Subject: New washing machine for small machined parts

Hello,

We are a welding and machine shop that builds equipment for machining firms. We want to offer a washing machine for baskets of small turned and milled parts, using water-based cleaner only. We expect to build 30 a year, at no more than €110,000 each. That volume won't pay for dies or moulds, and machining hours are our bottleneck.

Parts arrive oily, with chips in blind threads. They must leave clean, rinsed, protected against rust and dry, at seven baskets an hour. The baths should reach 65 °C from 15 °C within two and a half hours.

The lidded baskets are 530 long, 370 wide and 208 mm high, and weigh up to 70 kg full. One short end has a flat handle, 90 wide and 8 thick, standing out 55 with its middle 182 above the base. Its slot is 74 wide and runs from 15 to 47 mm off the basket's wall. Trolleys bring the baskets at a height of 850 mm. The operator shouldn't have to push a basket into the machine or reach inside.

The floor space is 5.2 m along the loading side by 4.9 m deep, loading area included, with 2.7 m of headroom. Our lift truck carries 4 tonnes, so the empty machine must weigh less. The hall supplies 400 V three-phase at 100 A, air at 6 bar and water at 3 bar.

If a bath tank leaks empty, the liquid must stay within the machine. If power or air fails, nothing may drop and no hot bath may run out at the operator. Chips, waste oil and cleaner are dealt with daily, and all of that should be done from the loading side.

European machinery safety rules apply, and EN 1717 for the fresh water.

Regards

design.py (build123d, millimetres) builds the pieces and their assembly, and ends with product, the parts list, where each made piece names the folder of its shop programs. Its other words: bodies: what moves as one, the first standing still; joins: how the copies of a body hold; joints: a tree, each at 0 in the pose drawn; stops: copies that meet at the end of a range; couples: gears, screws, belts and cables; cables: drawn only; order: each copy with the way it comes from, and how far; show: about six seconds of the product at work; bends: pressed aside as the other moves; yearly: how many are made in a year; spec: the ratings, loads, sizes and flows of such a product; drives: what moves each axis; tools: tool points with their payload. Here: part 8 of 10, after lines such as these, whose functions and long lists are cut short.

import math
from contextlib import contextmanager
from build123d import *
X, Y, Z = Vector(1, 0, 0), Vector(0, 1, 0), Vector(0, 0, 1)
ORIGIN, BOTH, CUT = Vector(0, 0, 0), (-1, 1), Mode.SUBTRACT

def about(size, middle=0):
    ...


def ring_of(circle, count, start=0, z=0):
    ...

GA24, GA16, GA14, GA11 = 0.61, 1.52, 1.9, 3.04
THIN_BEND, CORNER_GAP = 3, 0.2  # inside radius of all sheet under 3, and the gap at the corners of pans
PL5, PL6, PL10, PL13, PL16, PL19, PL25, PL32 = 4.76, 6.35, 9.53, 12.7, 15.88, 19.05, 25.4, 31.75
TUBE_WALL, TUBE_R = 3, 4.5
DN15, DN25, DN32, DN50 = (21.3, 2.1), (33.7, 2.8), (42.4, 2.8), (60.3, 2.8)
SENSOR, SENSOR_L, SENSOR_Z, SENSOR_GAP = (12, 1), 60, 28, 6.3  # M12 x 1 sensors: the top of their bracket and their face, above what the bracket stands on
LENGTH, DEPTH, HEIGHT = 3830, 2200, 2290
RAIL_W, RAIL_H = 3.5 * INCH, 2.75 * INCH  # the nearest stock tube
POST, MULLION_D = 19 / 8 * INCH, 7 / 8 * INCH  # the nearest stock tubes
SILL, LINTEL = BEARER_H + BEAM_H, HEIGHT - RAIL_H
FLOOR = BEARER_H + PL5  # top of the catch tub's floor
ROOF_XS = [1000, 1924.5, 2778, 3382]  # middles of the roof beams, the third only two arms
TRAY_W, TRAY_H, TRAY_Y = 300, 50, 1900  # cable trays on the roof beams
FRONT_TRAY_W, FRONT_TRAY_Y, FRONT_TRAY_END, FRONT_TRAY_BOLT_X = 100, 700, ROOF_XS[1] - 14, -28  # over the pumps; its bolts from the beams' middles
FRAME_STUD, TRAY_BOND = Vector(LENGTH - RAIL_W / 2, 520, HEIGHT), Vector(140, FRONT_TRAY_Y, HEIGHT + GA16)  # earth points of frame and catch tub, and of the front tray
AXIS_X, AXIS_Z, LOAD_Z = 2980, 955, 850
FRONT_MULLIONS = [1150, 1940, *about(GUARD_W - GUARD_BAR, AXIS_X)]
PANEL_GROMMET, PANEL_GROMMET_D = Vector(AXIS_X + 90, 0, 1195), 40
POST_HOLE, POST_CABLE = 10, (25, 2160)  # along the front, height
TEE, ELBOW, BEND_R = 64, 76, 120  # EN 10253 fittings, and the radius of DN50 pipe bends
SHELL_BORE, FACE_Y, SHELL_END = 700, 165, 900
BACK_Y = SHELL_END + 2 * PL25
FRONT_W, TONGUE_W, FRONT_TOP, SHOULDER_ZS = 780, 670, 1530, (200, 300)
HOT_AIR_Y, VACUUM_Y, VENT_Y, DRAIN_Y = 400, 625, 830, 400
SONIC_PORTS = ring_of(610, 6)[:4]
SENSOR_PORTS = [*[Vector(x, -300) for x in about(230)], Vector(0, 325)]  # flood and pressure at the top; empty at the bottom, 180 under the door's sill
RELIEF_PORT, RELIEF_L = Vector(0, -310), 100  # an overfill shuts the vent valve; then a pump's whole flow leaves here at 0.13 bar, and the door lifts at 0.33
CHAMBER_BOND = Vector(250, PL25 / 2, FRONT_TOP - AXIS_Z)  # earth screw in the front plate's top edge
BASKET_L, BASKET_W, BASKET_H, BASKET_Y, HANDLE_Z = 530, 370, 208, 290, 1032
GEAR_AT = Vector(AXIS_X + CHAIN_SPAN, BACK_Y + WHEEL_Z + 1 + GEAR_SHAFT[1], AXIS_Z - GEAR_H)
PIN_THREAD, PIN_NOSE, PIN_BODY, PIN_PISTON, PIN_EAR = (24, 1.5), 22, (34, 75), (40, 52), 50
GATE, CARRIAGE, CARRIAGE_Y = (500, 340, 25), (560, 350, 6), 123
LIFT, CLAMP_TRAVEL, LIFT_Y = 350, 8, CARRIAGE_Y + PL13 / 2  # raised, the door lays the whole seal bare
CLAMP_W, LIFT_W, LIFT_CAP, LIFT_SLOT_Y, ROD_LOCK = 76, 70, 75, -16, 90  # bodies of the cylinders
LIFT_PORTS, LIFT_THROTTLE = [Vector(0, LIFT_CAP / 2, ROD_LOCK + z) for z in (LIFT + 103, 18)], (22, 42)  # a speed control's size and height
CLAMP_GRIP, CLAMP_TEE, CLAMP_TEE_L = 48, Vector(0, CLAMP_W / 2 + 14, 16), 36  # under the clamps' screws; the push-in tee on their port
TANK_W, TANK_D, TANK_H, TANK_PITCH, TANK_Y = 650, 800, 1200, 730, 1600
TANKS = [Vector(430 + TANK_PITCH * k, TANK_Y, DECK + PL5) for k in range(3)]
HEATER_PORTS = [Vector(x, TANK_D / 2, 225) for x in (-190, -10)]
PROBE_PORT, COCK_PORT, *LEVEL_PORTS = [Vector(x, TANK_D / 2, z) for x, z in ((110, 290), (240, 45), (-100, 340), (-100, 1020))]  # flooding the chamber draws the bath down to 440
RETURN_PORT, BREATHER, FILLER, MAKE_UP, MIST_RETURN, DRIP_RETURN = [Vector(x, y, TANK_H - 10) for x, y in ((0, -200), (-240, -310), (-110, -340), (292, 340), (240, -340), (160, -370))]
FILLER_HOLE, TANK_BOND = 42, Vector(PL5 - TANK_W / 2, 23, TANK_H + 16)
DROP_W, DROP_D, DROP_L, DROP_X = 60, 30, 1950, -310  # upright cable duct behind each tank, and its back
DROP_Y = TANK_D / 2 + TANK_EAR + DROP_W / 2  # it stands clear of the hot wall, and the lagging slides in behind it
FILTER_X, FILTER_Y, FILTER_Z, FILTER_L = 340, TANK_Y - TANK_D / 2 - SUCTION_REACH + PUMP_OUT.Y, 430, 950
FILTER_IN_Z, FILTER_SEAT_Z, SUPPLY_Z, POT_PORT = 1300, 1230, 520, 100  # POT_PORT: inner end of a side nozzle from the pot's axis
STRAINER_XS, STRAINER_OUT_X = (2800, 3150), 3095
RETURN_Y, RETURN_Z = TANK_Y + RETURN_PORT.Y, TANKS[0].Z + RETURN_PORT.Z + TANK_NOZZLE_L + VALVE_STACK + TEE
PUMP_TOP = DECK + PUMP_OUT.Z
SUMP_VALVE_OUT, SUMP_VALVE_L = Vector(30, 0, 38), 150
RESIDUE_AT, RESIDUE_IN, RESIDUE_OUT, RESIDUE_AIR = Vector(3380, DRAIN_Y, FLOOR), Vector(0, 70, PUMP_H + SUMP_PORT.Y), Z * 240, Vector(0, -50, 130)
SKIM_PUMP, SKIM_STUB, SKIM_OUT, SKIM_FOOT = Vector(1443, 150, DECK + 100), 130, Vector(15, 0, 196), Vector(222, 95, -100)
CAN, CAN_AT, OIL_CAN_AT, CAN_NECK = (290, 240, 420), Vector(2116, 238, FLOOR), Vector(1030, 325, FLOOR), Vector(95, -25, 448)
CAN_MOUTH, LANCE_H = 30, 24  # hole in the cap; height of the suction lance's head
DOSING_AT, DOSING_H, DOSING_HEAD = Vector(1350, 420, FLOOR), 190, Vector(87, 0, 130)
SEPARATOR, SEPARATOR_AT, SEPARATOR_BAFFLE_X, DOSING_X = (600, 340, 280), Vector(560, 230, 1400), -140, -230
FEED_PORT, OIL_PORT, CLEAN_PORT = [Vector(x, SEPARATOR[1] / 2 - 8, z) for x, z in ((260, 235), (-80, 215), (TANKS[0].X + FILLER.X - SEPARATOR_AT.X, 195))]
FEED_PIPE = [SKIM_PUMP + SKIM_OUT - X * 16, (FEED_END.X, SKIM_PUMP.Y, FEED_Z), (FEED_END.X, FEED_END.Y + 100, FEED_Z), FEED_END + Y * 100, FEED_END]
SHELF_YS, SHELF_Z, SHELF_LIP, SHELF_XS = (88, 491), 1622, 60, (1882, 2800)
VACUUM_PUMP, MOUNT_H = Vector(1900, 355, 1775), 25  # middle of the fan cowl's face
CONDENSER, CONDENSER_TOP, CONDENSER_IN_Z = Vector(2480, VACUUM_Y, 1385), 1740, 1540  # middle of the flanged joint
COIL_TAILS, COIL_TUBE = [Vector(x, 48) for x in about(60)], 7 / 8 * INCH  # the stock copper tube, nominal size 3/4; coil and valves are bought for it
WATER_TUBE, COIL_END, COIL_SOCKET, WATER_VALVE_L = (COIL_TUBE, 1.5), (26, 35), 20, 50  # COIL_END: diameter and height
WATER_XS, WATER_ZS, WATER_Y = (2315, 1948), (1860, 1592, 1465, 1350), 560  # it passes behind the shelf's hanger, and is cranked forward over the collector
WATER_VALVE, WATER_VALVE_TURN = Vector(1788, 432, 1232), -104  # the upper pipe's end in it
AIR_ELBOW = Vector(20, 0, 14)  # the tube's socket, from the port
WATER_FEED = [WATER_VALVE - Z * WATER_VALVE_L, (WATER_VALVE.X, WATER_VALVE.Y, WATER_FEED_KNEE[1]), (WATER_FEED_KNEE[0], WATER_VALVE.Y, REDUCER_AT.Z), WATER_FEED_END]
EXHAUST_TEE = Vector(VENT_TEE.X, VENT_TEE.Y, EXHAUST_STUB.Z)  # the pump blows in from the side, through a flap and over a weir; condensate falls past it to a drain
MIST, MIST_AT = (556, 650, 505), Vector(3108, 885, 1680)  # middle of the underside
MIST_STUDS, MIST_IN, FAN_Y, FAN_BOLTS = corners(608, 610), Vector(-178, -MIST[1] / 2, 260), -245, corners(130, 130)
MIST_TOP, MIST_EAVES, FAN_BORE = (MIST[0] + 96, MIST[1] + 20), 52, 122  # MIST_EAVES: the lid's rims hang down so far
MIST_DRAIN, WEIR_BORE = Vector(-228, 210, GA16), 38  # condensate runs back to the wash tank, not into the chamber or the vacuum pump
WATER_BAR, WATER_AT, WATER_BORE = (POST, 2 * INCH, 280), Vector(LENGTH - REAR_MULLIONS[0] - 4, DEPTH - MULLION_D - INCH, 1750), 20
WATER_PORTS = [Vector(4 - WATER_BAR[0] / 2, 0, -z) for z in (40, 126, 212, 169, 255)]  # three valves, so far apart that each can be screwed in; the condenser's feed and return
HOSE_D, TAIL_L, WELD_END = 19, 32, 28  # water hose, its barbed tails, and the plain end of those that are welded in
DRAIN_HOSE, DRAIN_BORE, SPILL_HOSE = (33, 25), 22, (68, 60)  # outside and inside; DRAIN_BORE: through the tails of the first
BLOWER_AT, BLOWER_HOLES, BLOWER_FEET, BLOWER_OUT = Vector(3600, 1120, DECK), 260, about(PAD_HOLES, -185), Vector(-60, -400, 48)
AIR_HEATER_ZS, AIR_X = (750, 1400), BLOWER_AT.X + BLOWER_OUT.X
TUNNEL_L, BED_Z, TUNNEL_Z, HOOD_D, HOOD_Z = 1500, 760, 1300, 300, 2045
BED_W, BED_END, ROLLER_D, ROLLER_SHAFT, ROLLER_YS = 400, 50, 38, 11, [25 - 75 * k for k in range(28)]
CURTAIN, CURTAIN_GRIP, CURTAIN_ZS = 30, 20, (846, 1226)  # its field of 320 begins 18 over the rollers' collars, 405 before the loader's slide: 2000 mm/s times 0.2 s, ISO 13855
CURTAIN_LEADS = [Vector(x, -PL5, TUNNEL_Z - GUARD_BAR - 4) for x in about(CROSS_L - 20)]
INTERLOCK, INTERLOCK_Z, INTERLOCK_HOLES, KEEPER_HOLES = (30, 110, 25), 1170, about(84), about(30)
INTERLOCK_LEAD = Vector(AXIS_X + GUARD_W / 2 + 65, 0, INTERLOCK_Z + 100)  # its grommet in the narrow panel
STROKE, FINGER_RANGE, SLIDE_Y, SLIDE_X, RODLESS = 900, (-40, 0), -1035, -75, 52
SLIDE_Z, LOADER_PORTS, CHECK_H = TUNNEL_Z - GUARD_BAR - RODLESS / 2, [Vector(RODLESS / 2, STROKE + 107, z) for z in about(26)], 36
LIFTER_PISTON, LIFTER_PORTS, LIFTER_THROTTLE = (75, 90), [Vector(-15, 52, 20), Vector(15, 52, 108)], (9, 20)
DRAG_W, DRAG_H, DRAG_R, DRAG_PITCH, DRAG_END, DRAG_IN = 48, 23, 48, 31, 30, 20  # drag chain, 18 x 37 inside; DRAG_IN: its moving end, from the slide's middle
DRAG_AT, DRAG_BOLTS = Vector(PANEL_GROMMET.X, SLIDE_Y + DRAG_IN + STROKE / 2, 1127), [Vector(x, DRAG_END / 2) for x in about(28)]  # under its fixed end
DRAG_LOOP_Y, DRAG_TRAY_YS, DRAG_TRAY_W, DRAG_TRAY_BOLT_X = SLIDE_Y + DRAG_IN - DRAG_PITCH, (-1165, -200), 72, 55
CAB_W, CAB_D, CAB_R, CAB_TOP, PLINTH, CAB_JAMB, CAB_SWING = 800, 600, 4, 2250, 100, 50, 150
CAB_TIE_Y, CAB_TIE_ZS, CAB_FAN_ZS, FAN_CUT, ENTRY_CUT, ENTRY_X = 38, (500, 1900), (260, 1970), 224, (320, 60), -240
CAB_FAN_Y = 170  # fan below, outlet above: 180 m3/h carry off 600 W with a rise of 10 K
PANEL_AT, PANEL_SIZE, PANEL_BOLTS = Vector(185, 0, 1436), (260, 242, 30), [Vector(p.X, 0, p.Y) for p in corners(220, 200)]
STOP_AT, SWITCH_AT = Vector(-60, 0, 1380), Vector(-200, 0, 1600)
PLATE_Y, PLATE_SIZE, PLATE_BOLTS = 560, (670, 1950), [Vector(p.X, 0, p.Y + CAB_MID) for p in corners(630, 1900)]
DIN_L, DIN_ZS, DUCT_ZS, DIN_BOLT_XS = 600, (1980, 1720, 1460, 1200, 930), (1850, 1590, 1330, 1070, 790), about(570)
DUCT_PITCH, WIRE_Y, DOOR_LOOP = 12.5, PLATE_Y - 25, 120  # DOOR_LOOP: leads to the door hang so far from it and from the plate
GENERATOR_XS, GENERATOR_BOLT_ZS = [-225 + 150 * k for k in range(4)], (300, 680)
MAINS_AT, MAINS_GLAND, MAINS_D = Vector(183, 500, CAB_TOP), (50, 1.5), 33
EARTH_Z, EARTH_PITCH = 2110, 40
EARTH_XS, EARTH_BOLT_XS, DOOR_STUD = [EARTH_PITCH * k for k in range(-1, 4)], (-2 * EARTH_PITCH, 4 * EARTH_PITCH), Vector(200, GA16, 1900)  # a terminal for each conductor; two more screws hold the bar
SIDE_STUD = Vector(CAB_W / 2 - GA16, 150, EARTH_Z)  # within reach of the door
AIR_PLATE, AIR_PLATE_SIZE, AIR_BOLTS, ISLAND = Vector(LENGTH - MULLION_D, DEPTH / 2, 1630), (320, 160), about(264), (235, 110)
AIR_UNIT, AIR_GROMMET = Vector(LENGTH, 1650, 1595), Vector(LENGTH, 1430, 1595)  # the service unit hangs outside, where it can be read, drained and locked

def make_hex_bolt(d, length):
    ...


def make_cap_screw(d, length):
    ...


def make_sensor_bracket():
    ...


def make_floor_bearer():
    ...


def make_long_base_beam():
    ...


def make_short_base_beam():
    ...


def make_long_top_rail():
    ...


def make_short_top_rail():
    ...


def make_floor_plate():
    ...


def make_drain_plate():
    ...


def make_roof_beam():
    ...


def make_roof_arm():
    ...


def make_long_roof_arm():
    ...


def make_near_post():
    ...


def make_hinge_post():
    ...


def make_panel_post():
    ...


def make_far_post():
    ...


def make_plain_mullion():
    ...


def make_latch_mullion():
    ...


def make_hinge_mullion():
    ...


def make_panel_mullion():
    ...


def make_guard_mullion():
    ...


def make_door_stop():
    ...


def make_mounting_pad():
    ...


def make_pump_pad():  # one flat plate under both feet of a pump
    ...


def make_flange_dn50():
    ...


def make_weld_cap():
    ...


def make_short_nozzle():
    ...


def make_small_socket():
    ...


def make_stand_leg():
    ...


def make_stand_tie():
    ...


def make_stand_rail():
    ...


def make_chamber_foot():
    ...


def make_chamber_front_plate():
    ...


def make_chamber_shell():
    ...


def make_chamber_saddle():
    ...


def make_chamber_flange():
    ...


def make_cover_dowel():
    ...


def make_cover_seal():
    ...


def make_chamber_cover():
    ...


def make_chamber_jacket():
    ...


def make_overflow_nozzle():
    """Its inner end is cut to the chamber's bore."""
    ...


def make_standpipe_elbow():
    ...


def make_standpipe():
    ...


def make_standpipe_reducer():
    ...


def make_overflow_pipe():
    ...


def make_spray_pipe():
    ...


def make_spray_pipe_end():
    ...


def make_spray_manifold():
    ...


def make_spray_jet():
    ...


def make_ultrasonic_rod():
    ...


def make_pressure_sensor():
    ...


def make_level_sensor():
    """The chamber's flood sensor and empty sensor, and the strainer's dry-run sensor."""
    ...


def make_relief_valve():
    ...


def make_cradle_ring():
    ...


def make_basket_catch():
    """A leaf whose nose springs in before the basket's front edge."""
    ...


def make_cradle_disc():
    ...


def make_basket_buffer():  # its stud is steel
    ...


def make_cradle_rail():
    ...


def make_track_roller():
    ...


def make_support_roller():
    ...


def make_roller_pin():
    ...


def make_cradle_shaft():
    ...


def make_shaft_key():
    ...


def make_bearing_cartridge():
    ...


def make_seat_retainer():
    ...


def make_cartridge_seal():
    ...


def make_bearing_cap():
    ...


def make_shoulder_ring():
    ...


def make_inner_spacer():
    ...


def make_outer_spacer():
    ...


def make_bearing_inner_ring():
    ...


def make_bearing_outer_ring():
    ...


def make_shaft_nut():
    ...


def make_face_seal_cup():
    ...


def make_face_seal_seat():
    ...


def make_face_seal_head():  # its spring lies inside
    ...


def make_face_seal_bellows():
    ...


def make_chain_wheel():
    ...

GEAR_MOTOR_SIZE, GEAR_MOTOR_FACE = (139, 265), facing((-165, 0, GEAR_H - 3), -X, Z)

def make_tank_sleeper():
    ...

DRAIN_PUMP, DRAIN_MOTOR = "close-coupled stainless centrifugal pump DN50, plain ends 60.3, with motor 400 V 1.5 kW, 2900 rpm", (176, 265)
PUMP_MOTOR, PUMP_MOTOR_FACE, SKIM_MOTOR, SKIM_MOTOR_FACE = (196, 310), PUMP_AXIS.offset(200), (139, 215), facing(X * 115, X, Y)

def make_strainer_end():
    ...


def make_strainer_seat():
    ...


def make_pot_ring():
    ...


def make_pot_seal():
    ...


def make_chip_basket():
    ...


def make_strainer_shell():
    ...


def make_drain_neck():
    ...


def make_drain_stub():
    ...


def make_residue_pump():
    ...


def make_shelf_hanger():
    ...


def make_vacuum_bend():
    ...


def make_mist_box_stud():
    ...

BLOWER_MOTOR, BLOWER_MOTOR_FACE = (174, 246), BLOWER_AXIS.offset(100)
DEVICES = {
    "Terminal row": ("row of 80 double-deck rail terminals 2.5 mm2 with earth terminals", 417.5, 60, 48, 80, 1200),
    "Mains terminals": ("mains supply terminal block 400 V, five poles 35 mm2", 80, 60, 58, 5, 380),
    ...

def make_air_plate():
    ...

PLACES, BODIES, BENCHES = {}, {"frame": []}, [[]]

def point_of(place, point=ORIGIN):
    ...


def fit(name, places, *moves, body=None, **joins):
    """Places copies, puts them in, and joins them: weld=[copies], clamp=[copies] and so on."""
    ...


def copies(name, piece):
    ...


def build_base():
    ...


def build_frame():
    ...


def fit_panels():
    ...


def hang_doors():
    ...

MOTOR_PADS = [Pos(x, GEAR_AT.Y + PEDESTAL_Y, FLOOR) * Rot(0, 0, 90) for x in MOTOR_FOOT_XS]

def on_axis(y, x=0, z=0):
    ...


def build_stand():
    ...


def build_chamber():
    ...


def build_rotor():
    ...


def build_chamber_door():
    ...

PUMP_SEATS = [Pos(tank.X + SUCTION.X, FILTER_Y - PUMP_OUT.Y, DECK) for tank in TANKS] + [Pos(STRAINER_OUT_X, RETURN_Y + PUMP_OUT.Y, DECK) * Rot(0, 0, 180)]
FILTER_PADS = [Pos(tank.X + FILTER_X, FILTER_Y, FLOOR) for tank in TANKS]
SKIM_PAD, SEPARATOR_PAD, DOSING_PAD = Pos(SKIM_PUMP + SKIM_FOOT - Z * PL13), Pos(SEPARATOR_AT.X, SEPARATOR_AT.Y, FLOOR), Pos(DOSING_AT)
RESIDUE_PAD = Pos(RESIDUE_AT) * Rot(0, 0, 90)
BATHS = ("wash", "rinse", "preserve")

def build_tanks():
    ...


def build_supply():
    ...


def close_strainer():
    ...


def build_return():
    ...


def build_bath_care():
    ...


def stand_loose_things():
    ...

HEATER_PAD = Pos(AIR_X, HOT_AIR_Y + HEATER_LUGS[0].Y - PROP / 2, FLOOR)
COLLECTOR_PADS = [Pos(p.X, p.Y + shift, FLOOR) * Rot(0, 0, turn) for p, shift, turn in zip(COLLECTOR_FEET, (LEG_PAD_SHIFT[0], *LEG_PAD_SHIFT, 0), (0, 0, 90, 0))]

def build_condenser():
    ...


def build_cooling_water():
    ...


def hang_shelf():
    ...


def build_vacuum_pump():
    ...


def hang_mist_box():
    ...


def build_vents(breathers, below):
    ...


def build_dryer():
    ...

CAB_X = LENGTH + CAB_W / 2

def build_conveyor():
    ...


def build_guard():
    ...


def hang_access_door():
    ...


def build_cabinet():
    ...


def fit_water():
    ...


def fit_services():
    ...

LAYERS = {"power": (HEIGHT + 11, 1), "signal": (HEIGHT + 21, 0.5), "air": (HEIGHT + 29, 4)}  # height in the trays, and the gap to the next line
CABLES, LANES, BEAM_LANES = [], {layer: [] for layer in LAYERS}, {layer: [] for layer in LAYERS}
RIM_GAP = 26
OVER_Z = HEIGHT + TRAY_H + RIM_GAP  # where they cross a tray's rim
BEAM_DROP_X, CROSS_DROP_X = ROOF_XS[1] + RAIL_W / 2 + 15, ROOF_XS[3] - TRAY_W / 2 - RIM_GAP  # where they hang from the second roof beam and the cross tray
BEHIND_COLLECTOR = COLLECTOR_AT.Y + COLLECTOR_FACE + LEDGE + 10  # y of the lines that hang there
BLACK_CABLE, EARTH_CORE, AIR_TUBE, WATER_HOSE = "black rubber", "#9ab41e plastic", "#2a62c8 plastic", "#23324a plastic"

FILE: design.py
def lay(d, corner_points, finish=BLACK_CABLE, body=None, carried=0):
    """A cable or hose along corner points, bent to five diameters (hoses ten) where the legs allow it; so many of the last points are carried by body."""
    points = [Vector(p) for p in corner_points]
    legs = [b - a for a, b in zip(points, points[1:])]
    through = [(points[0], legs[0])]
    for corner, before, after in zip(points[1:], legs, legs[1:]):
        back = min((10 if finish in (AIR_TUBE, WATER_HOSE) else 5) * d, 0.48 * before.length, 0.48 * after.length)
        through += [(corner - before.normalized() * back, before), (corner + after.normalized() * back, after)]
    through.append((points[-1], legs[-1]))
    CABLES.append({"d": d, "finish": finish, "through": [[body if len(through) - k < 2 * carried else "frame", p, leg.normalized()] for k, (p, leg) in enumerate(through)]})


def next_lane(layer, d, lanes=LANES, width=TRAY_W - 40):
    """The next free place in a layer, from the middle of its tray."""
    lanes[layer].append(d + LAYERS[layer][1])
    return sum(lanes[layer][:-1]) + d / 2 - width / 2

def over_rim(turn, back, rim, first):
    """A line rises out of its tray from back to turn, hangs over the rim, and slants down until it is above its first corner."""
    reach = Vector(first.X - rim.X, first.Y - rim.Y).length
    rise = [turn + back, Vector(turn.X, turn.Y, OVER_Z) + back / 2, Vector(turn.X, turn.Y, OVER_Z)]
    if reach < RIM_GAP + 2:
        return [*rise, (first.X, first.Y, OVER_Z)]
    return [*rise, rim + Z * OVER_Z, rim + Z * LINTEL, (first.X, first.Y, max(first.Z + 80, LINTEL - 60 - reach))]


def along_beam(layer, d, turn, first):
    """From the rear tray along the second roof beam, and over that beam's edge or on through the front tray."""
    lane = next_lane(layer, d, BEAM_LANES, RAIL_W - 2 * TUBE_R)
    x, y, z = ROOF_XS[1] - lane, FRONT_TRAY_Y + lane, turn.Z
    edge = TRAY_Y - TRAY_W / 2
    way = [(x + 170, turn.Y, z), (x + 85, turn.Y, OVER_Z), (x, turn.Y, OVER_Z), (x, edge - 40, OVER_Z), (x, edge - 180, z - 5)]
    if first.X > ROOF_XS[1]:
        return [*way, (x, first.Y + 90, z - 5), (first.X, first.Y, z + 10)]
    rim = Vector(first.X, FRONT_TRAY_Y + math.copysign(FRONT_TRAY_W / 2 + RIM_GAP, first.Y - FRONT_TRAY_Y))
    return [*way, (x, y, z), *over_rim(Vector(first.X, y, z), X * 170, rim, first)]


def along_trays(layer, d, lane, start_y, drop):
    """From a place in the cross tray through the tray nearest to the first corner of the line's drop, and down."""
    x, y, z, first = ROOF_XS[3] + lane, TRAY_Y + lane, LAYERS[layer][0], Vector(drop[0])
    if first.X > ROOF_XS[2]:
        rim = Vector(ROOF_XS[3] + math.copysign(TRAY_W / 2 + RIM_GAP, first.X - ROOF_XS[3]), first.Y)
        way = over_rim(Vector(x, first.Y, z), Y * max(-170, min(170, 0.6 * (start_y - first.Y))), rim, first)
    elif first.Y > FILTER_Y:
        rim = Vector(first.X, TRAY_Y + math.copysign(TRAY_W / 2 + RIM_GAP, first.Y - TRAY_Y))
        way = [(x, y, z), *over_rim(Vector(first.X, y, z), X * 170, rim, first)]
    else:
        way = [(x, y, z), *along_beam(layer, d, Vector(x, y, z), first)]
    return [(x, start_y, z), *way, *drop]


def from_cabinet(layer, lane):
    """From the cabinet's terminals through its roof, to the edge of the housing."""
    deck = layer == "signal"
    terminal, entry = Vector(CAB_X - 66 + 1.45 * lane, PLATE_Y - 20 - 15 * deck, DIN_ZS[0] + 30), Vector(CAB_X + ENTRY_X - 5 + 12 * deck, CAB_D / 2 + lane)
    return [terminal, terminal + Z * 70, entry + Z * (CAB_TOP - 90), entry + Z * (OVER_Z + 12 * deck), Vector(LENGTH, entry.Y, LAYERS[layer][0])]


def wire(d, *drop, layer="power", **words):
    """A cable from the cabinet along the trays."""
    lane = next_lane(layer, d)
    way = from_cabinet(layer, lane)
    lay(d, way + along_trays(layer, d, lane, way[-1].Y, drop), **words)


def signal(d, *drop, **words):
    wire(d, *drop, layer="signal", **words)


def air_tube(d, *drop, finish=AIR_TUBE, **words):
    """A tube from the next port of the valve island along the trays."""
    k, lane, first = len(LANES["air"]), next_lane("air", d), Vector(drop[0])
    port = point_of(PLACES["Valve island"][0], (9 * k - 112, -ISLAND[1] / 2, 9 + 12 * (k % 2)))
    way, x = 1 if first.X < ROOF_XS[2] else -1, ROOF_XS[3] + lane
    rise = [port, port + Z * 300, (LENGTH - RAIL_W - 20, port.Y, LINTEL - 60), (LENGTH - RAIL_W - 20, port.Y, OVER_Z), (x, port.Y, OVER_Z)]
    lay(d, rise + along_trays("air", d, lane, port.Y + way * 110, drop), finish, **words)


def beside_water_pipe(gap):
    """Down from the second roof beam, and tied along the copper pipe's crank."""
    return [(BEAM_DROP_X, CONDENSER.Y + 45 - gap, WATER_ZS[0]), (BEAM_DROP_X, WATER_Y + 62 - gap, WATER_ZS[2]), (WATER_VALVE.X + gap, WATER_VALVE.Y, WATER_ZS[3])]


def terminal_box(d, length, seat, plane):
    """The middle of the lid of a standard motor's terminal box."""
    return point_of(seat, plane.from_local_coords((0.7 * d, 0, 0.14 * length + 0.25 * d)))


def pole(name, k, side, along=0):
    """From the upper (side 1) or lower terminals of a rail device into the next duct."""
    at = PLACES[name][k].position
    x = CAB_X + DUCT_PITCH * round((at.X + along - CAB_X) / DUCT_PITCH)
    return [Vector(x, WIRE_Y, at.Z + side * DEVICES[name][2] / 2), Vector(x, WIRE_Y, min(DUCT_ZS, key=lambda z: abs(z - at.Z - side * 130)))]


def link(start, end, d=5):
    """A bundle of cores through the ducts, and along the plate's edge from one duct to another."""
    edge = [Vector(CAB_X - DIN_L / 2 - 25, WIRE_Y, way[1].Z) for way in (start, end)] if start[1].Z != end[1].Z else []
    lay(d, [start[0], end[0]] if start[1] == end[1] else start + edge + end[::-1])


def door_link(d, back, *end, finish=BLACK_CABLE):
    """From the plate to the back of a device on the door, with a loop at the hinges."""
    back, x, y, z = back + X * CAB_X, CAB_X + DIN_L / 2 + 25, back.Y + DOOR_LOOP, end[-1].Z
    forward = [(x, depth, z) for depth in sorted({round(end[-1].Y), WIRE_Y - DOOR_LOOP}, reverse=True)]
    loop = [*forward, (x, WIRE_Y - DOOR_LOOP, back.Z - 220), (x, y, back.Z - 220), (x - 30, y, back.Z), (back.X, y, back.Z), back]
    lay(d, [*end, *loop], finish, "cabinet door", 3)


def wire_cabinet():
    terminals = (pole("Terminal row", 0, -1, DUCT_PITCH * k) for k in range(-15, 16))
    mains, gland = pole("Mains terminals", 0, 1)[0], X * CAB_X + MAINS_AT
    frame, *earths = [Vector(CAB_X + x, PLATE_Y - PL13 - 2, EARTH_Z) for x in EARTH_XS]
    way, stud = from_cabinet("power", next_lane("power", 8))[2:], FRAME_STUD + Z * 8
    lay(8, [frame, frame - Y * 85, *way, (stud.X, way[-1].Y, stud.Z - 4), stud - Vector(0, 60, 4), stud], EARTH_CORE)
    lay(MAINS_D, [gland + Z * 80, gland - Z * 100, mains + Z * 50, mains])  # the hall's supply cable
    lay(12, [mains - X * 30, mains + Vector(-30, 0, 45), earths[3]], EARTH_CORE)
    lay(6, [earths[2], earths[2] - Y * 130, X * (CAB_X - 8) + SIDE_STUD + Y * 130, X * (CAB_X - 8) + SIDE_STUD], EARTH_CORE)
    lay(8, [earths[0], (earths[0].X, WIRE_Y, mains.Z + 45), (earths[0].X, WIRE_Y, mains.Z)], EARTH_CORE)
    door_link(6, DOOR_STUD + Y * 8, earths[1], earths[1] - Y * 85, finish=EARTH_CORE)
    for name, side in (("Mains terminals", -1), ("Breaker", 1)):
        clamp = pole(name, 0, side)[0]
        door_link(18, SWITCH_AT + Vector(0, GA16 + 85, -25 * side), clamp, clamp + Vector(0, -DOOR_LOOP, 110 * side))
    door_link(5, PANEL_AT, *pole("Controller", 0, 1, 100))
    door_link(5, STOP_AT + Y * 35, *pole("Safety relay", 0, 1))
    start, fan = pole("Small breaker", 0, -1), Vector(LENGTH + CAB_W - 60, CAB_FAN_Y + FAN_CUT / 2, CAB_FAN_ZS[0])
    lay(6, [*start, (fan.X, WIRE_Y, start[1].Z), (fan.X, WIRE_Y, fan.Z), fan])
    busbar = [pole("Breaker", k, 1) for k in range(10)] + [pole("Small breaker", 0, 1)] + [pole("Motor starter", k, 1) for k in range(7)]
    for start, end in zip(busbar, busbar[1:]):
        link(start, end)
    for k in range(10):  # seven heaters, exhaust fan, dosing pump, ultrasonics
        link(pole("Small breaker", 0, -1) if k in (7, 8) else pole("Breaker", min(k, 7), -1), pole("Contactor", k, 1))
    link(pole("Breaker", 8, -1), pole("Inverter", 0, 1))
    link(pole("Breaker", 9, -1), pole("Power supply", 0, 1))
    link(pole("Motor starter", 6, -1), pole("Inverter", 1, 1))
    link(pole("Power supply", 0, -1), pole("DC breaker", 0, 1))
    for name, k in (("Controller", 0), ("Safety relay", 0), ("Safety relay", 1)):
        link(pole("DC breaker", 0, -1, DUCT_PITCH), pole(name, k, -1))
    for name, count in (("Contactor", 9), ("Motor starter", 6), ("Inverter", 2), ("DC breaker", 1)):
        for k in range(count):
            link(pole(name, k, -1), next(terminals))
    link(pole("Controller", 0, 1), next(terminals))
    link(pole("Safety relay", 1, 1), next(terminals))
    for k, x in enumerate(GENERATOR_XS):
        link(pole("Contactor", 9, -1, DUCT_PITCH * (k % 3 - 1)), [Vector(CAB_X + x + 25, WIRE_Y, z) for z in (GENERATOR_BOLT_ZS[1] - 20, DUCT_ZS[-1])])
        link([Vector(CAB_X + x - 25, WIRE_Y, z) for z in (GENERATOR_BOLT_ZS[1] - 20, DUCT_ZS[-1])], next(terminals))


def lay_tank_cables(tank):
    """Down the tank's duct side by side, and out of its open side to the head of each sensor and heater."""
    low, full = LEVEL_PORTS
    near, far = HEATER_PORTS
    runs = [(signal, 5, [full - X * 16]), (signal, 5, [low - X * 16]), (signal, 5, [PROBE_PORT + Z * 150, PROBE_PORT + Z * 24]), (wire, 12, [far + Z * 175, far + Z * 47]), (wire, 12, [near - X * 47])]
    y = tank.Y + DROP_Y - DROP_W / 2 + GA14 + THIN_BEND
    for k, (cable, d, ends) in enumerate(runs):
        x, ends = tank.X + DROP_X + GA14 + d / 2, [Vector(tank.X + p.X, y + d / 2, tank.Z + p.Z) for p in ends]
        cable(d, (x + 14 * k, TRAY_Y + TRAY_W / 2 + RIM_GAP, LINTEL), (x, y + d / 2, tank.Z + DROP_L + 30), (x, y + d / 2, ends[0].Z), *ends)
        y += d + 2.5
    wire(5, *[tank + TANK_BOND + way for way in (Vector(40, -55), X * 40, X * 3)], finish=EARTH_CORE)


def lay_cables():
    hole, screw = Vector(POST_CABLE[0], 0, POST_CABLE[1]), TRAY_BOND + Z * 3
    lay(6, [screw, (35, screw.Y, screw.Z), (35, 90, screw.Z), (35, -7, HEIGHT + 30), hole + Vector(10, -5, -22), hole + Vector(-8, -16, -20), hole - Y * 16, hole + Y * 20],
        "grey plastic")  # earth bond of the front tray
    box = VACUUM_PUMP + Vector(180, 130)
    x, y, z = SHELF_XS[0] + 15, RAIL_W + 40, SHELF_Z + 5.5  # it lies along the shelf's edge
    wire(10, (BEAM_DROP_X, y, LINTEL - 20), (BEAM_DROP_X, y - 25, z), (x, y, z), (x, 420, z), box + Vector(-110, 10, -110), box + Vector(0, 75, -90), box + Y * 75, box, finish="grey plastic")
    for tank, seat in zip(TANKS, PUMP_SEATS):
        box = terminal_box(*PUMP_MOTOR, seat, PUMP_MOTOR_FACE)
        tied = Vector(box.X, FILTER_Y - DN50[0] / 2 - 5)  # the cable is tied to the discharge pipe
        wire(10, (BEAM_DROP_X if seat is PUMP_SEATS[2] else box.X, box.Y, LINTEL - 60), tied + Z * FILTER_IN_Z, tied + Z * (PUMP_TOP + 200), box + Z * 130, box)
        lay_tank_cables(tank)
    box, y = DOSING_AT + Z * (PL13 + DOSING_H), FRONT_TRAY_Y - FRONT_TRAY_W / 2 - RIM_GAP
    wire(7, (box.X, y, box.Z + 80), box + Z * 80, box)
    box = terminal_box(*SKIM_MOTOR, Pos(SKIM_PUMP), SKIM_MOTOR_FACE)
    wire(9, (box.X - 45, y, box.Z), box + Y * 100, box)
    box = terminal_box(*DRAIN_MOTOR, PUMP_SEATS[3], PUMP_MOTOR_FACE)
    wire(10, box + Vector(0, -60, 300), box + Z * 100, box)
    screw = on_axis(FACE_Y) + CHAMBER_BOND + Z * 3
    wire(5, screw + Z * 150, screw, finish=EARTH_CORE)
    for k, port in enumerate(SONIC_PORTS):
        head = on_axis(BACK_Y + 100, port.X, -port.Y)
        wire(8, *([head + Y * 210] if k else [head + Vector(-115, 280, -200), head + Vector(0, 50, -200), head + Y * 50]), head)
    box = terminal_box(*GEAR_MOTOR_SIZE, Pos(GEAR_AT) * Rot(0, 0, -90), GEAR_MOTOR_FACE)
    wire(11, box + Vector(200, 0, 150), box + Z * 150, box)
    wire(7, MIST_AT + Vector(102, FAN_Y, MIST[2] + GA11 + 178))
    wire(9, terminal_box(*BLOWER_MOTOR, Pos(BLOWER_AT), BLOWER_MOTOR_FACE))
    box = Vector(AIR_X + 100, HOT_AIR_Y + 50, AIR_HEATER_ZS[0] + 220)
    wire(12, box + Y * 260, box)


def lay_signal_leads():
    plug = point_of(PLACES["Valve island"][0], (ISLAND[0] / 2, 0, 17))
    signal(9, plug + Vector(-100, 100), plug + Y * 100, plug)
    plug, hole = point_of(PLACES["Air service unit"][0], (80, -20, 59)), AIR_GROMMET + Z * 11
    signal(5, hole - X * 140, (plug.X, hole.Y, hole.Z), plug)
    for k, port in enumerate(WATER_PORTS[:3]):
        coil = WATER_AT + port + Vector(-34, -60)
        signal(5, coil + Vector(8 * k - 8, -33), coil)
    for name, approach in (("Leak sensor", []), ("Door sensor", [Y * 60]), ("Position sensor", [Vector(-60, 60), Y * 60])):
        tail = point_of(PLACES[name][0], Z * SENSOR_L)
        signal(4, *[tail + way for way in approach], tail)
    for port, approach in zip(SENSOR_PORTS, ([], [], [Vector(70, 230)])):
        plug = on_axis(BACK_Y + 72, port.X, -port.Y)
        signal(5, *[plug + way for way in approach], plug + Y * 230, plug)
    plug = point_of(PLACES["Level sensor"][-1], Z * 72)
    signal(5, plug + Vector(190, 200), plug + Vector(45, 200), plug + X * 45, plug)
    low, high = [point_of(seat, Z * 72) for seat in PLACES["Level transmitter"]]
    signal(5, low + Vector(198, 270, 20), low + Vector(35, 270, 20), low + X * 35, low)
    signal(5, high + X * 45, high)
    plug = point_of(PLACES["Interlock switch"][0], (0, INTERLOCK[1] / 2, INTERLOCK[2] / 2))
    signal(5, INTERLOCK_LEAD + Y * 160, INTERLOCK_LEAD + Y * plug.Y, (plug.X, plug.Y, INTERLOCK_LEAD.Z), plug)
    plug, way = PLACES["Level switch"][-1].position - Vector(16, 35), beside_water_pipe(37)
    signal(5, *way, (way[-1][0], plug.Y, plug.Z), plug)
    plug, behind = CAN_AT + CAN_NECK + Vector(18, 0, 10), Vector(FRONT_MULLIONS[1] + 15, MULLION_D + 3)  # down the back of a mullion
    signal(5, (BEAM_DROP_X, RAIL_W + 25, LINTEL - 20), behind + Z * (LINTEL - 120), behind + Z * (plug.Z + 70), plug + Z * 70, plug)
    tail = point_of(PLACES["Door sensor"][1], Z * SENSOR_L)  # under the top rail, and down the next mullion
    signal(4, (BEAM_DROP_X, RAIL_W + 15, LINTEL - 4), (tail.X, behind.Y, LINTEL - 4), (tail.X, behind.Y, tail.Z + 150), tail + Vector(0, 45, 60), tail + Y * 45, tail)


# The tube's last corners, from the port, for the valves that lie under something else; and for those that hang from the second roof beam, y and the lowest z there
VALVE_APPROACH = {"drain valve": [Vector(-380, 100, 430), Vector(-380, 100, 100), Z * 100], "hot air valve": [Vector(0, -120, 90), Z * 90], "vent valve": [Vector(392, -130, 90), Z * 90],
                  "preserve supply valve": [Z * 70], "overflow valve": [Vector(165, 80), Y * 80],
                  "vacuum valve": [Vector(-720, -110, -90), Vector(0, -110, -90), -Y * 60], **{f"{bath} return valve": [Y * 90] for bath in BATHS}}
VALVE_DROP = {"preserve supply valve": (BEHIND_COLLECTOR + 14, 620), "drain valve": (BEHIND_COLLECTOR, 700), "vacuum valve": (655, SHELF_Z + 30)}
VALVE_PORTS = [((50, 0, 212), (38, 12, 212)), ((73.5, 0, 176), (73.5, 12, 188)), *[((50, y, 176), (38, y, 188)) for y in about(65)]]  # air port and feedback plug, for each way an actuator may face


def lay_valve_tubes():
    for name, seat in zip([body for body in BODIES if body.endswith("valve")], PLACES["Valve body"]):
        approach, drop = VALVE_APPROACH.get(name, []), [Vector(BEAM_DROP_X, *VALVE_DROP[name])] if name in VALVE_DROP else []
        port, plug = max(([point_of(seat, p) for p in pair] for pair in VALVE_PORTS), key=lambda pair: [Z, *approach][-1].dot(pair[0]))
        air_tube(6, *drop, *[port + way for way in approach], port)
        signal(4, *[p + Y * 6 for p in drop], *[plug + way for way in approach], plug)
    loop = [point_of(PLACES["Air elbow"][0], AIR_ELBOW + way) for way in (Vector(0, 0, 50), Vector(35, 0, 40), X * 35, ORIGIN)]
    air_tube(6, *beside_water_pipe(23), *loop, finish="white plastic")
    low, high = [point_of(seat, (-32, 0, SUMP_VALVE_L - 30)) for seat in PLACES["Sump valve"]]
    air_tube(6, (BEAM_DROP_X, BEHIND_COLLECTOR + 28, low.Z), low - X * 120, low)
    tied = [Vector(p) + Vector(-12, -14, z) for p, z in zip(WATER_FEED[1:3], (0, 75))]  # on down the lower copper pipe
    air_tube(6, *beside_water_pipe(30), Vector(WATER_FEED[0]) + Vector(30, 0, -20), Vector(WATER_FEED[0]) + Vector(5, -22, -70), *tied, high + Vector(-330, -55, 50), high + Vector(0, -55, 40), high - Y * 40, high, finish="white plastic")
    port = point_of(PLACES["Residue pump"][0], RESIDUE_AIR)
    air_tube(8, port + Vector(55, 180), port + X * 55, port)
    for line, d, side in ((air_tube, 4, -1), (air_tube, 4, 0), (signal, 3, 1)):
        port = point_of(PLACES["Index cylinder"][0], Z * (PIN_BODY[1] - 32 + 20 * side)) + Z * PIN_BODY[0] / 2
        line(d, (AXIS_X - 350 - 8 * side, MIST_AT.Y + MIST_TOP[1] / 2 + 40 + 8 * side, port.Z + 110), (AXIS_X - 350 - 8 * side, port.Y, port.Z + 110), port + Z * 110, port)
    outlet, inlet = point_of(PLACES["Air service unit"][0], (80, 0, 38)), point_of(PLACES["Valve island"][0], (ISLAND[0] / 2, 35, 15))
    lay(12, [outlet, *[AIR_GROMMET + (X + Y) * (p.X - LENGTH) for p in (outlet, inlet)], inlet], AIR_TUBE)


def lay_chamber_door_lines():
    foot = Vector(AXIS_X, LIFT_Y + LIFT_CAP / 2, FRONT_TOP + PL19)
    ports = [point_of(PLACES["Lift cylinder"][0], p + Y * LIFT_THROTTLE[1]) for p in LIFT_PORTS] + [foot + Z * ROD_LOCK / 2]
    for k, (d, port) in enumerate(zip((8, 8, 6), ports)):
        air_tube(d, (port.X, foot.Y + 110 + 20 * k, port.Z), port)
    for k, seat in enumerate(PLACES["Cylinder switch"][1:3]):
        signal(3, seat.position + X * (30 - 8 * k), seat.position)

    def hanging_loop(y, end):
        """It gives the slack for the door's lift."""
        x, top = AXIS_X + 370, AXIS_Z + CARRIAGE[1] / 2 + 45
        return [(CROSS_DROP_X, y + 80, LINTEL - 40), (x, y, LINTEL - 340), (x, y, top - LIFT), (x - 130, y, top - LIFT), (x - 130, y, top), (end.X, end.Y, top), end]

    left, right = [[point_of(seat, CLAMP_TEE) + X * x for seat in PLACES["Clamp cylinder"]] for x in about(CLAMP_TEE_L)]
    air_tube(6, *hanging_loop(36, right[3] + X * 50), right[3], body="door lift", carried=4)
    for way in ([left[3], right[1]], [left[1], left[1] - X * 55, left[0] - X * 55, left[0]], [right[0], left[2]]):  # from tee to tee; the last is plugged
        lay(6, way, AIR_TUBE, "door lift", len(way))
    signal(3, *hanging_loop(46, PLACES["Cylinder switch"][0].position + X * 1.5), body="door lift", carried=3)


def lay_loader_lines():
    spots = iter(Vector(p.X, 0, p.Y) for p in ring_of(24, 10) + ring_of(9, 5))

    def through_panel(reach):
        p = PANEL_GROMMET + next(spots)
        y = 55 + PANEL_GROMMET.Z - p.Z  # clear of the rising door's tubes
        return [(CROSS_DROP_X - 10 + p.X - PANEL_GROMMET.X, y + 65, LINTEL - 40), (p.X, y, LINTEL - 440), p + Y * y, p - Y * reach]

    def through_chain(x, end):
        centre = Vector(DRAG_AT.X + x, DRAG_LOOP_Y, DRAG_AT.Z + DRAG_H / 2 + DRAG_R)
        loop = [centre + (-Z * DRAG_R / math.cos(math.pi / 8)).rotate(Axis.X, -22.5 - 45 * k) for k in range(4)]
        out = [(centre.X, SLIDE_Y + y, centre.Z + DRAG_R) for y in (DRAG_END, 95)]
        return [*through_panel(60), (centre.X, DRAG_TRAY_YS[1] - 60, centre.Z - DRAG_R), *loop, *out, (end.X, SLIDE_Y + 95, end.Z), end]

    for seat in PLACES["Loader check valve"]:
        port = point_of(seat, Z * CHECK_H)
        air_tube(8, *through_panel(35), port + X * 50, port)
    lower, upper = [point_of(seat, Z * CHECK_H / 2) for seat in PLACES["Loader check valve"]]
    air_tube(4, *through_panel(28), lower - Z * 45, lower - Z * 10)
    lay(4, [lower + Z * 10, upper - Z * 10], AIR_TUBE)
    for x, port in zip(about(24), LIFTER_PORTS):
        air_tube(6, *through_chain(x, point_of(PLACES["Finger cylinder"][0], port + Y * LIFTER_THROTTLE[1])), body="loader", carried=4)
    for seat, hole in zip(PLACES["Light curtain"], CURTAIN_LEADS):
        plug = seat.position + Vector(0, -CURTAIN / 2, CURTAIN_ZS[1] - CURTAIN_ZS[0] + CURTAIN / 2)
        x, z = AXIS_X + hole.X, hole.Z
        signal(5, *through_panel(30), (x, -30, PANEL_GROMMET.Z - 10), (x, -90, z), (x, plug.Y - 10, z), (plug.X, plug.Y, z), plug)
    plug, x, z = point_of(PLACES["Emergency stop"][0], -Z * 36), AXIS_X + CURTAIN_LEADS[0].X + 8, CURTAIN_LEADS[0].Z
    signal(5, *through_panel(24), (x, -24, PANEL_GROMMET.Z - 18), (x, -90, z), (x, plug.Y + 160, z), plug - Z * 45, plug)
    shafts = [seat.position + X * (BED_W / 2 + ROLLER_SHAFT) for seat in PLACES["Motor roller shaft"]]
    for d, reach, end in ((6, 45, shafts[0]), *[(4, 11 + 4 * k, point_of(seat, Z * SENSOR_L)) for k, seat in enumerate(PLACES["Position sensor"][1:])]):
        x = end.X + math.copysign(80, end.X - AXIS_X)
        signal(d, *through_panel(reach), (x, -reach, PANEL_GROMMET.Z), (x, end.Y, end.Z + 120), (x, end.Y, end.Z), end)
    for start, end in zip(shafts, shafts[1:]):  # supply and bus go on from roller to roller along the side's foot
        out, down = X * 40, Vector(-5, 0, BED_Z + GA11 + 4 - start.Z)
        lay(6, [start, start + out, start + out + down - Y * 40, start + down - Y * 110, end + down + Y * 110, end + out + down + Y * 40, end + out, end])
    for k, seat in enumerate(PLACES["Cylinder switch"][3:5]):
        end, x = seat.position, seat.position.X - 16 + 4 * k
        signal(3, *through_panel(20), (x, -20, PANEL_GROMMET.Z), (x, -70, end.Z - 8), (x, end.Y + 30, end.Z - 8), end)
    for x, seat in zip(about(7), PLACES["Cylinder switch"][5:]):
        signal(3, *through_chain(x, seat.position), body="loader", carried=4)


def lay_leaf_sensor_lead():
    tail = point_of(PLACES["Door sensor"][2], Z * SENSOR_L)
    signal(4, tail + Vector(0, 70, -45), tail - Z * 45, tail)


def lay_hoses():
    for k, (tank, port) in enumerate(zip(TANKS, WATER_PORTS)):
        tail, stub = WATER_AT + port - X * 62, tank + MAKE_UP + Z * (WELD_END + 2)
        lay(HOSE_D, [tail, (stub.X + 45, tail.Y, tail.Z), (stub.X, stub.Y, tail.Z), stub] if k < 2 else [tail, tail - X * 130, (stub.X, stub.Y, tail.Z), stub], WATER_HOSE)
    feed, back = [WATER_AT + port - X * 18 for port in WATER_PORTS[3:]]
    tail, coil = point_of(PLACES["Hose tail"][0], Z * 14), Vector(CONDENSER.X, CONDENSER.Y, CONDENSER_TOP + COIL_END[1] + 2) + COIL_TAILS[1]
    lay(HOSE_D, [feed, (2300, feed.Y, feed.Z), (2300, 1250, feed.Z - 100), (2040, 1130, 1400), (tail.X, 1130, tail.Z), tail], WATER_HOSE)
    lay(HOSE_D, [back, (2350, back.Y, back.Z), (2350, 1250, back.Z - 40), (coil.X, coil.Y + 140, back.Z + 60), coil + Vector(0, 140, 110), coil + Z * 110, coil], WATER_HOSE)
    stub, tail = MIST_AT + MIST_DRAIN - Z * (WELD_END + 2), TANKS[0] + MIST_RETURN + Z * (WELD_END + 2)  # it sags as a trap, and is tied to the breather pipes
    lay(HOSE_D, [stub, stub - Z * 190, (2560, 1180, 1560), (1700, tail.Y - 10, 1510), tail + Vector(0, -10, 140), tail], WATER_HOSE)
    stub, tail = EXHAUST_TEE - Z * (TEE + WELD_END + 2), TANKS[0] + DRIP_RETURN + Z * (WELD_END + 2)  # the drip leg's drain, likewise with a trap
    lay(HOSE_D, [stub, stub - Z * 115, (2590, 800, 1610), (2560, 850, 1430), (2560, 1010, 1430), (2540, 1150, 1560), (1700, tail.Y - 10, 1510), tail + Vector(0, -10, 140), tail], WATER_HOSE)
    neck, head = CAN_AT + CAN_NECK, DOSING_AT + DOSING_HEAD + Z * PL13
    low, top = head.Z - 105, SEPARATOR_AT + Vector(DOSING_X, 0, SEPARATOR[2])
    lay(6, [neck + Z * LANCE_H, neck + Z * 65, neck + Vector(0, -138, 65), (1985, 75, 420), (1985, 75, low), (1900, head.Y, low), (head.X, head.Y, low), head - Z * 50], "white plastic")
    riser = Vector(FEED_PIPE[2]) + Y * (DN15[0] / 2 + 3)  # the dosing line is tied to the feed pipe
    lay(6, [head + Z * 50, (head.X, head.Y, riser.Z), (head.X - 120, riser.Y, riser.Z), riser, (riser.X, riser.Y, top.Z + 40), top + Vector(330, 140, 5), top + Vector(130, 0, 5), top + Z * 90, top - Z * 30],
        "white plastic")
    spout, neck = SEPARATOR_AT + OIL_PORT + Y * (WELD_END + 2), OIL_CAN_AT + CAN_NECK
    lay(27, [spout, spout + Y * 175, spout + Vector(0, 175, -450), (neck.X, spout.Y + 100, neck.Z + 380), neck + Z * 170, neck - Z * 60], "white plastic")

def lay_drain_hoses():
    low, high = [point_of(seat, SUMP_VALVE_OUT + X * 2) for seat in PLACES["Sump valve"]]
    supply, condensate, sump = [point_of(seat, Z * (WELD_END + 2)) for seat in PLACES["Drain stub"]]
    lay(DRAIN_HOSE[0], [low, low + X * 180, supply - X * 210, supply], WATER_HOSE)
    lay(DRAIN_HOSE[0], [high, high + Y * 120, high + Vector(300, 100, -50), condensate + Vector(-200, 0, 10), condensate], WATER_HOSE)
    inlet, outlet = [point_of(PLACES["Residue pump"][0], p) for p in (RESIDUE_IN + Y * 2, RESIDUE_OUT + Z * 2)]
    lay(DRAIN_HOSE[0], [sump, inlet], WATER_HOSE)
    end, riser = point_of(PLACES["Header end"][0], Z * (WELD_END + 2)), Vector(STRAINER_OUT_X + (DN50[0] + HOSE_D) / 2, RETURN_Y + 25)
    y, z = RETURN_Y + 110, TANKS[0].Z + TANK_H + GA11 + HOSE_D / 2  # up the return riser, and along the tanks' tops
    lay(HOSE_D, [outlet, outlet + Z * 220, outlet + Vector(0, 700, 220), riser + Z * (outlet.Z + 220), riser + Z * (z - 350), (riser.X, y + 90, z), (TANKS[2].X + 500, y, z),
                 (end.X - 200, y, z), end - X * 200, end], WATER_HOSE)
    tail = point_of(PLACES["Relief valve"][0], Z * (RELIEF_L + 2))
    lay(SPILL_HOSE[0], [tail, tail + Y * 430, (tail.X - 200, tail.Y + 430, FLOOR + 40)], WATER_HOSE)
    for seat in PLACES["Overflow elbow"]:
        tail = point_of(seat, (ELBOW + 2, 0, ELBOW))
        lay(SPILL_HOSE[0], [tail, (tail.X, tail.Y, TANKS[0].Z + 30)], WATER_HOSE)


def pad_places():
    return [*FILTER_PADS, SKIM_PAD, SEPARATOR_PAD, DOSING_PAD, *COLLECTOR_PADS, HEATER_PAD, RESIDUE_PAD, *MOTOR_PADS]


def assemble():
    build_base()
    build_stand()
    build_frame()
    hang_shelf()
    build_chamber()
    close_strainer()
    build_rotor()
    fit("Basket", Pos(AXIS_X, BASKET_Y, LOAD_Z), -Y * STROKE, body="basket")
    build_chamber_door()
    mist_nozzle = hang_mist_box()
    breathers = build_tanks()
    build_supply()
    build_return()
    build_condenser()
    build_cooling_water()
    build_bath_care()
    build_dryer()
    build_vacuum_pump()
    build_vents(breathers, mist_nozzle)
    fit_water()
    fit_services()
    fit_panels()
    build_conveyor()
    build_guard()
    hang_access_door()
    build_cabinet()
    stand_loose_things()
    hang_doors()
    wire_cabinet()
    lay_cables()
    lay_signal_leads()
    lay_valve_tubes()
    lay_chamber_door_lines()
    lay_loader_lines()
    lay_leaf_sensor_lead()
    lay_hoses()
    lay_drain_hoses()


def basket_at(travel):
    """The basket so far out of the cradle, and the rollers turned with it."""
    return {"basket": -travel, **{f"conveyor roller {k + 1}": round(math.degrees(2 * travel / ROLLER_D)) for k in range(len(ROLLER_YS))}}


def passed_by(*valves):
    return {"open": dict.fromkeys(valves, 90), "shut": dict.fromkeys(valves, 0)}


def process_steps():
    """Flood wash, spray wash, rinse, preserve, hot air and vacuum: the valves of each stage open, then its pumps run while the cradle makes a turn."""
    outlets = [("wash", "overflow valve"), *[(bath, "drain valve") for bath in BATHS]]
    stages = [([f"{bath} supply valve", "vent valve", outlet, f"{bath} return valve"], [f"{bath} pump", "drain pump", "exhaust fan"]) for bath, outlet in outlets]
    for _, rotors in stages[2:]:  # the skimmer is only covered while the wash bath is in its tank
        rotors.append("skimming pump")
    stages += [(["hot air valve", "vent valve"], ["blower", "exhaust fan"]), (["vacuum valve"], ["vacuum pump", "exhaust fan"])]
    steps, shut, angles = [], [], {}
    for k, (valves, rotors) in enumerate(stages):
        angles.update({rotor: angles.get(rotor, 0) + 720 for rotor in rotors})
        steps += [{"move": {**dict.fromkeys(shut, 0), **dict.fromkeys(valves, 90)}, "seconds": 0.1},
                  {"move": {"cradle": 360 * (k + 1), **angles}, "seconds": 0.5, "steady": True}]
        shut = valves
    return steps


assemble()

if __name__ == "__main__":
    assembly = Compound(children=[
        *copies("End bearer", make_floor_bearer()),  # End bearer
        *copies("Floor bearer", make_floor_bearer()),  # Floor bearer
        *copies("Long base beam", make_long_base_beam()),  # Long base beam
        *copies("Short base beam", make_short_base_beam()),  # Short base beam
        *copies("Floor plate", make_floor_plate()),  # Floor plate
        *copies("Drain plate", make_drain_plate()),  # Drain plate
        *copies("Mounting pad", make_mounting_pad()),  # Mounting pad
        *copies("Tank sleeper", make_tank_sleeper()),  # Tank sleeper
        *copies("Pump pad", make_pump_pad()),  # Pump pad
        *copies("Small socket", make_small_socket()),  # Small socket
        *copies("Sensor bracket", make_sensor_bracket()),  # Sensor bracket
        *copies("Stand leg", make_stand_leg()),  # Stand leg
        *copies("Stand tie", make_stand_tie()),  # Stand tie
        *copies("Stand rail", make_stand_rail()),  # Stand rail
        *copies("Near post", make_near_post()),  # Near post
        *copies("Panel post", make_panel_post()),  # Panel post
        *copies("Latch mullion", make_latch_mullion()),  # Latch mullion
        *copies("Guard mullion", make_guard_mullion()),  # Guard mullion
        *copies("Panel mullion", make_panel_mullion()),  # Panel mullion
        *copies("Far post", make_far_post()),  # Far post
        *copies("Hinge post", make_hinge_post()),  # Hinge post
        *copies("Plain mullion", make_plain_mullion()),  # Plain mullion
        *copies("Hinge mullion", make_hinge_mullion()),  # Hinge mullion
        *copies("Long top rail", make_long_top_rail()),  # Long top rail
        *copies("Short top rail", make_short_top_rail()),  # Short top rail
        *copies("Roof beam", make_roof_beam()),  # Roof beam
        *copies("Roof arm", make_roof_arm()),  # Roof arm
        *copies("Long roof arm", make_long_roof_arm()),  # Long roof arm
        *copies("Door stop", make_door_stop()),  # Door stop
        *copies("Air plate", make_air_plate()),  # Air plate
        *copies("Shelf hanger", make_shelf_hanger()),  # Shelf hanger
        *copies("Mist box stud", make_mist_box_stud()),  # Mist box stud
        *copies("Chamber front plate", make_chamber_front_plate()),  # Chamber front plate
        *copies("Chamber shell", make_chamber_shell()),  # Chamber shell
        *copies("Chamber flange", make_chamber_flange()),  # Chamber flange
        *copies("Chamber saddle", make_chamber_saddle()),  # Chamber saddle
        *copies("Chamber foot", make_chamber_foot()),  # Chamber foot
        *copies("Short nozzle", make_short_nozzle()),  # Short nozzle
        *copies("Flange DN50", make_flange_dn50()),  # Flange DN50
        *copies("Vacuum bend", make_vacuum_bend()),  # Vacuum bend
        *copies("Drain neck", make_drain_neck()),  # Drain neck
        *copies("Strainer shell", make_strainer_shell()),  # Strainer shell
        *copies("Drain stub", make_drain_stub()),  # Drain stub
        *copies("Strainer end", make_strainer_end()),  # Strainer end
        *copies("Strainer seat", make_strainer_seat()),  # Strainer seat
        *copies("Pot ring", make_pot_ring()),  # Pot ring
        *copies("Cap screw M12x16", make_cap_screw(12, 16)),  # Cap screw M12x16
        *copies("Hex bolt M6x12", make_hex_bolt(6, 12)),  # Hex bolt M6x12
        *copies("Cover dowel", make_cover_dowel()),  # Cover dowel
        *copies("Chamber jacket", make_chamber_jacket()),  # Chamber jacket
        *copies("Overflow nozzle", make_overflow_nozzle()),  # Overflow nozzle
        *copies("Standpipe elbow", make_standpipe_elbow()),  # Standpipe elbow
        *copies("Standpipe", make_standpipe()),  # Standpipe
        *copies("Standpipe reducer", make_standpipe_reducer()),  # Standpipe reducer
        *copies("Overflow pipe", make_overflow_pipe()),  # Overflow pipe
        *copies("Level transmitter", make_pressure_sensor()),  # Level transmitter
        *copies("Support roller", make_support_roller()),  # Support roller
        *copies("Roller pin", make_roller_pin()),  # Roller pin
        *copies("Chip basket", make_chip_basket()),  # Chip basket
        *copies("Pot seal", make_pot_seal()),  # Pot seal
        *copies("Level sensor", make_level_sensor()),  # Level sensor
        *copies("Residue pump", make_residue_pump()),  # Residue pump
        *copies("Hex bolt M10x20", make_hex_bolt(10, 20)),  # Hex bolt M10x20
        *copies("Chamber cover", make_chamber_cover()),  # Chamber cover
        *copies("Spray pipe", make_spray_pipe()),  # Spray pipe
        *copies("Spray pipe end", make_spray_pipe_end()),  # Spray pipe end
        *copies("Spray manifold", make_spray_manifold()),  # Spray manifold
        *copies("Weld cap", make_weld_cap()),  # Weld cap
        *copies("Spray jet", make_spray_jet()),  # Spray jet
        *copies("Cartridge seal", make_cartridge_seal()),  # Cartridge seal
        *copies("Bearing cartridge", make_bearing_cartridge()),  # Bearing cartridge
        *copies("Face seal cup", make_face_seal_cup()),  # Face seal cup
        *copies("Face seal seat", make_face_seal_seat()),  # Face seal seat
        *copies("Seat retainer", make_seat_retainer()),  # Seat retainer
        *copies("Hex bolt M12x35", make_hex_bolt(12, 35)),  # Hex bolt M12x35
        *copies("Cradle disc", make_cradle_disc()),  # Cradle disc
        *copies("Cradle rail", make_cradle_rail()),  # Cradle rail
        *copies("Cradle ring", make_cradle_ring()),  # Cradle ring
        *copies("Basket catch", make_basket_catch()),  # Basket catch
        *copies("Track roller", make_track_roller()),  # Track roller
        *copies("Basket buffer", make_basket_buffer()),  # Basket buffer
        *copies("Cradle shaft", make_cradle_shaft()),  # Cradle shaft
        *copies("Face seal bellows", make_face_seal_bellows()),  # Face seal bellows
        *copies("Face seal head", make_face_seal_head()),  # Face seal head
        *copies("Shoulder ring", make_shoulder_ring()),  # Shoulder ring
        *copies("Bearing outer ring", make_bearing_outer_ring()),  # Bearing outer ring
        *copies("Bearing inner ring", make_bearing_inner_ring()),  # Bearing inner ring
        *copies("Inner spacer", make_inner_spacer()),  # Inner spacer
        *copies("Outer spacer", make_outer_spacer()),  # Outer spacer
        *copies("Shaft nut", make_shaft_nut()),  # Shaft nut
        *copies("Bearing cap", make_bearing_cap()),  # Bearing cap
        *copies("Cover seal", make_cover_seal()),  # Cover seal
        *copies("Hex bolt M12x45", make_hex_bolt(12, 45)),  # Hex bolt M12x45
        *copies("Ultrasonic rod", make_ultrasonic_rod()),  # Ultrasonic rod
        *copies("Relief valve", make_relief_valve()),  # Relief valve
        *copies("Pressure sensor", make_pressure_sensor()),  # Pressure sensor
        *copies("Shaft key", make_shaft_key()),  # Shaft key
        *copies("Chain wheel", make_chain_wheel()),  # Chain wheel
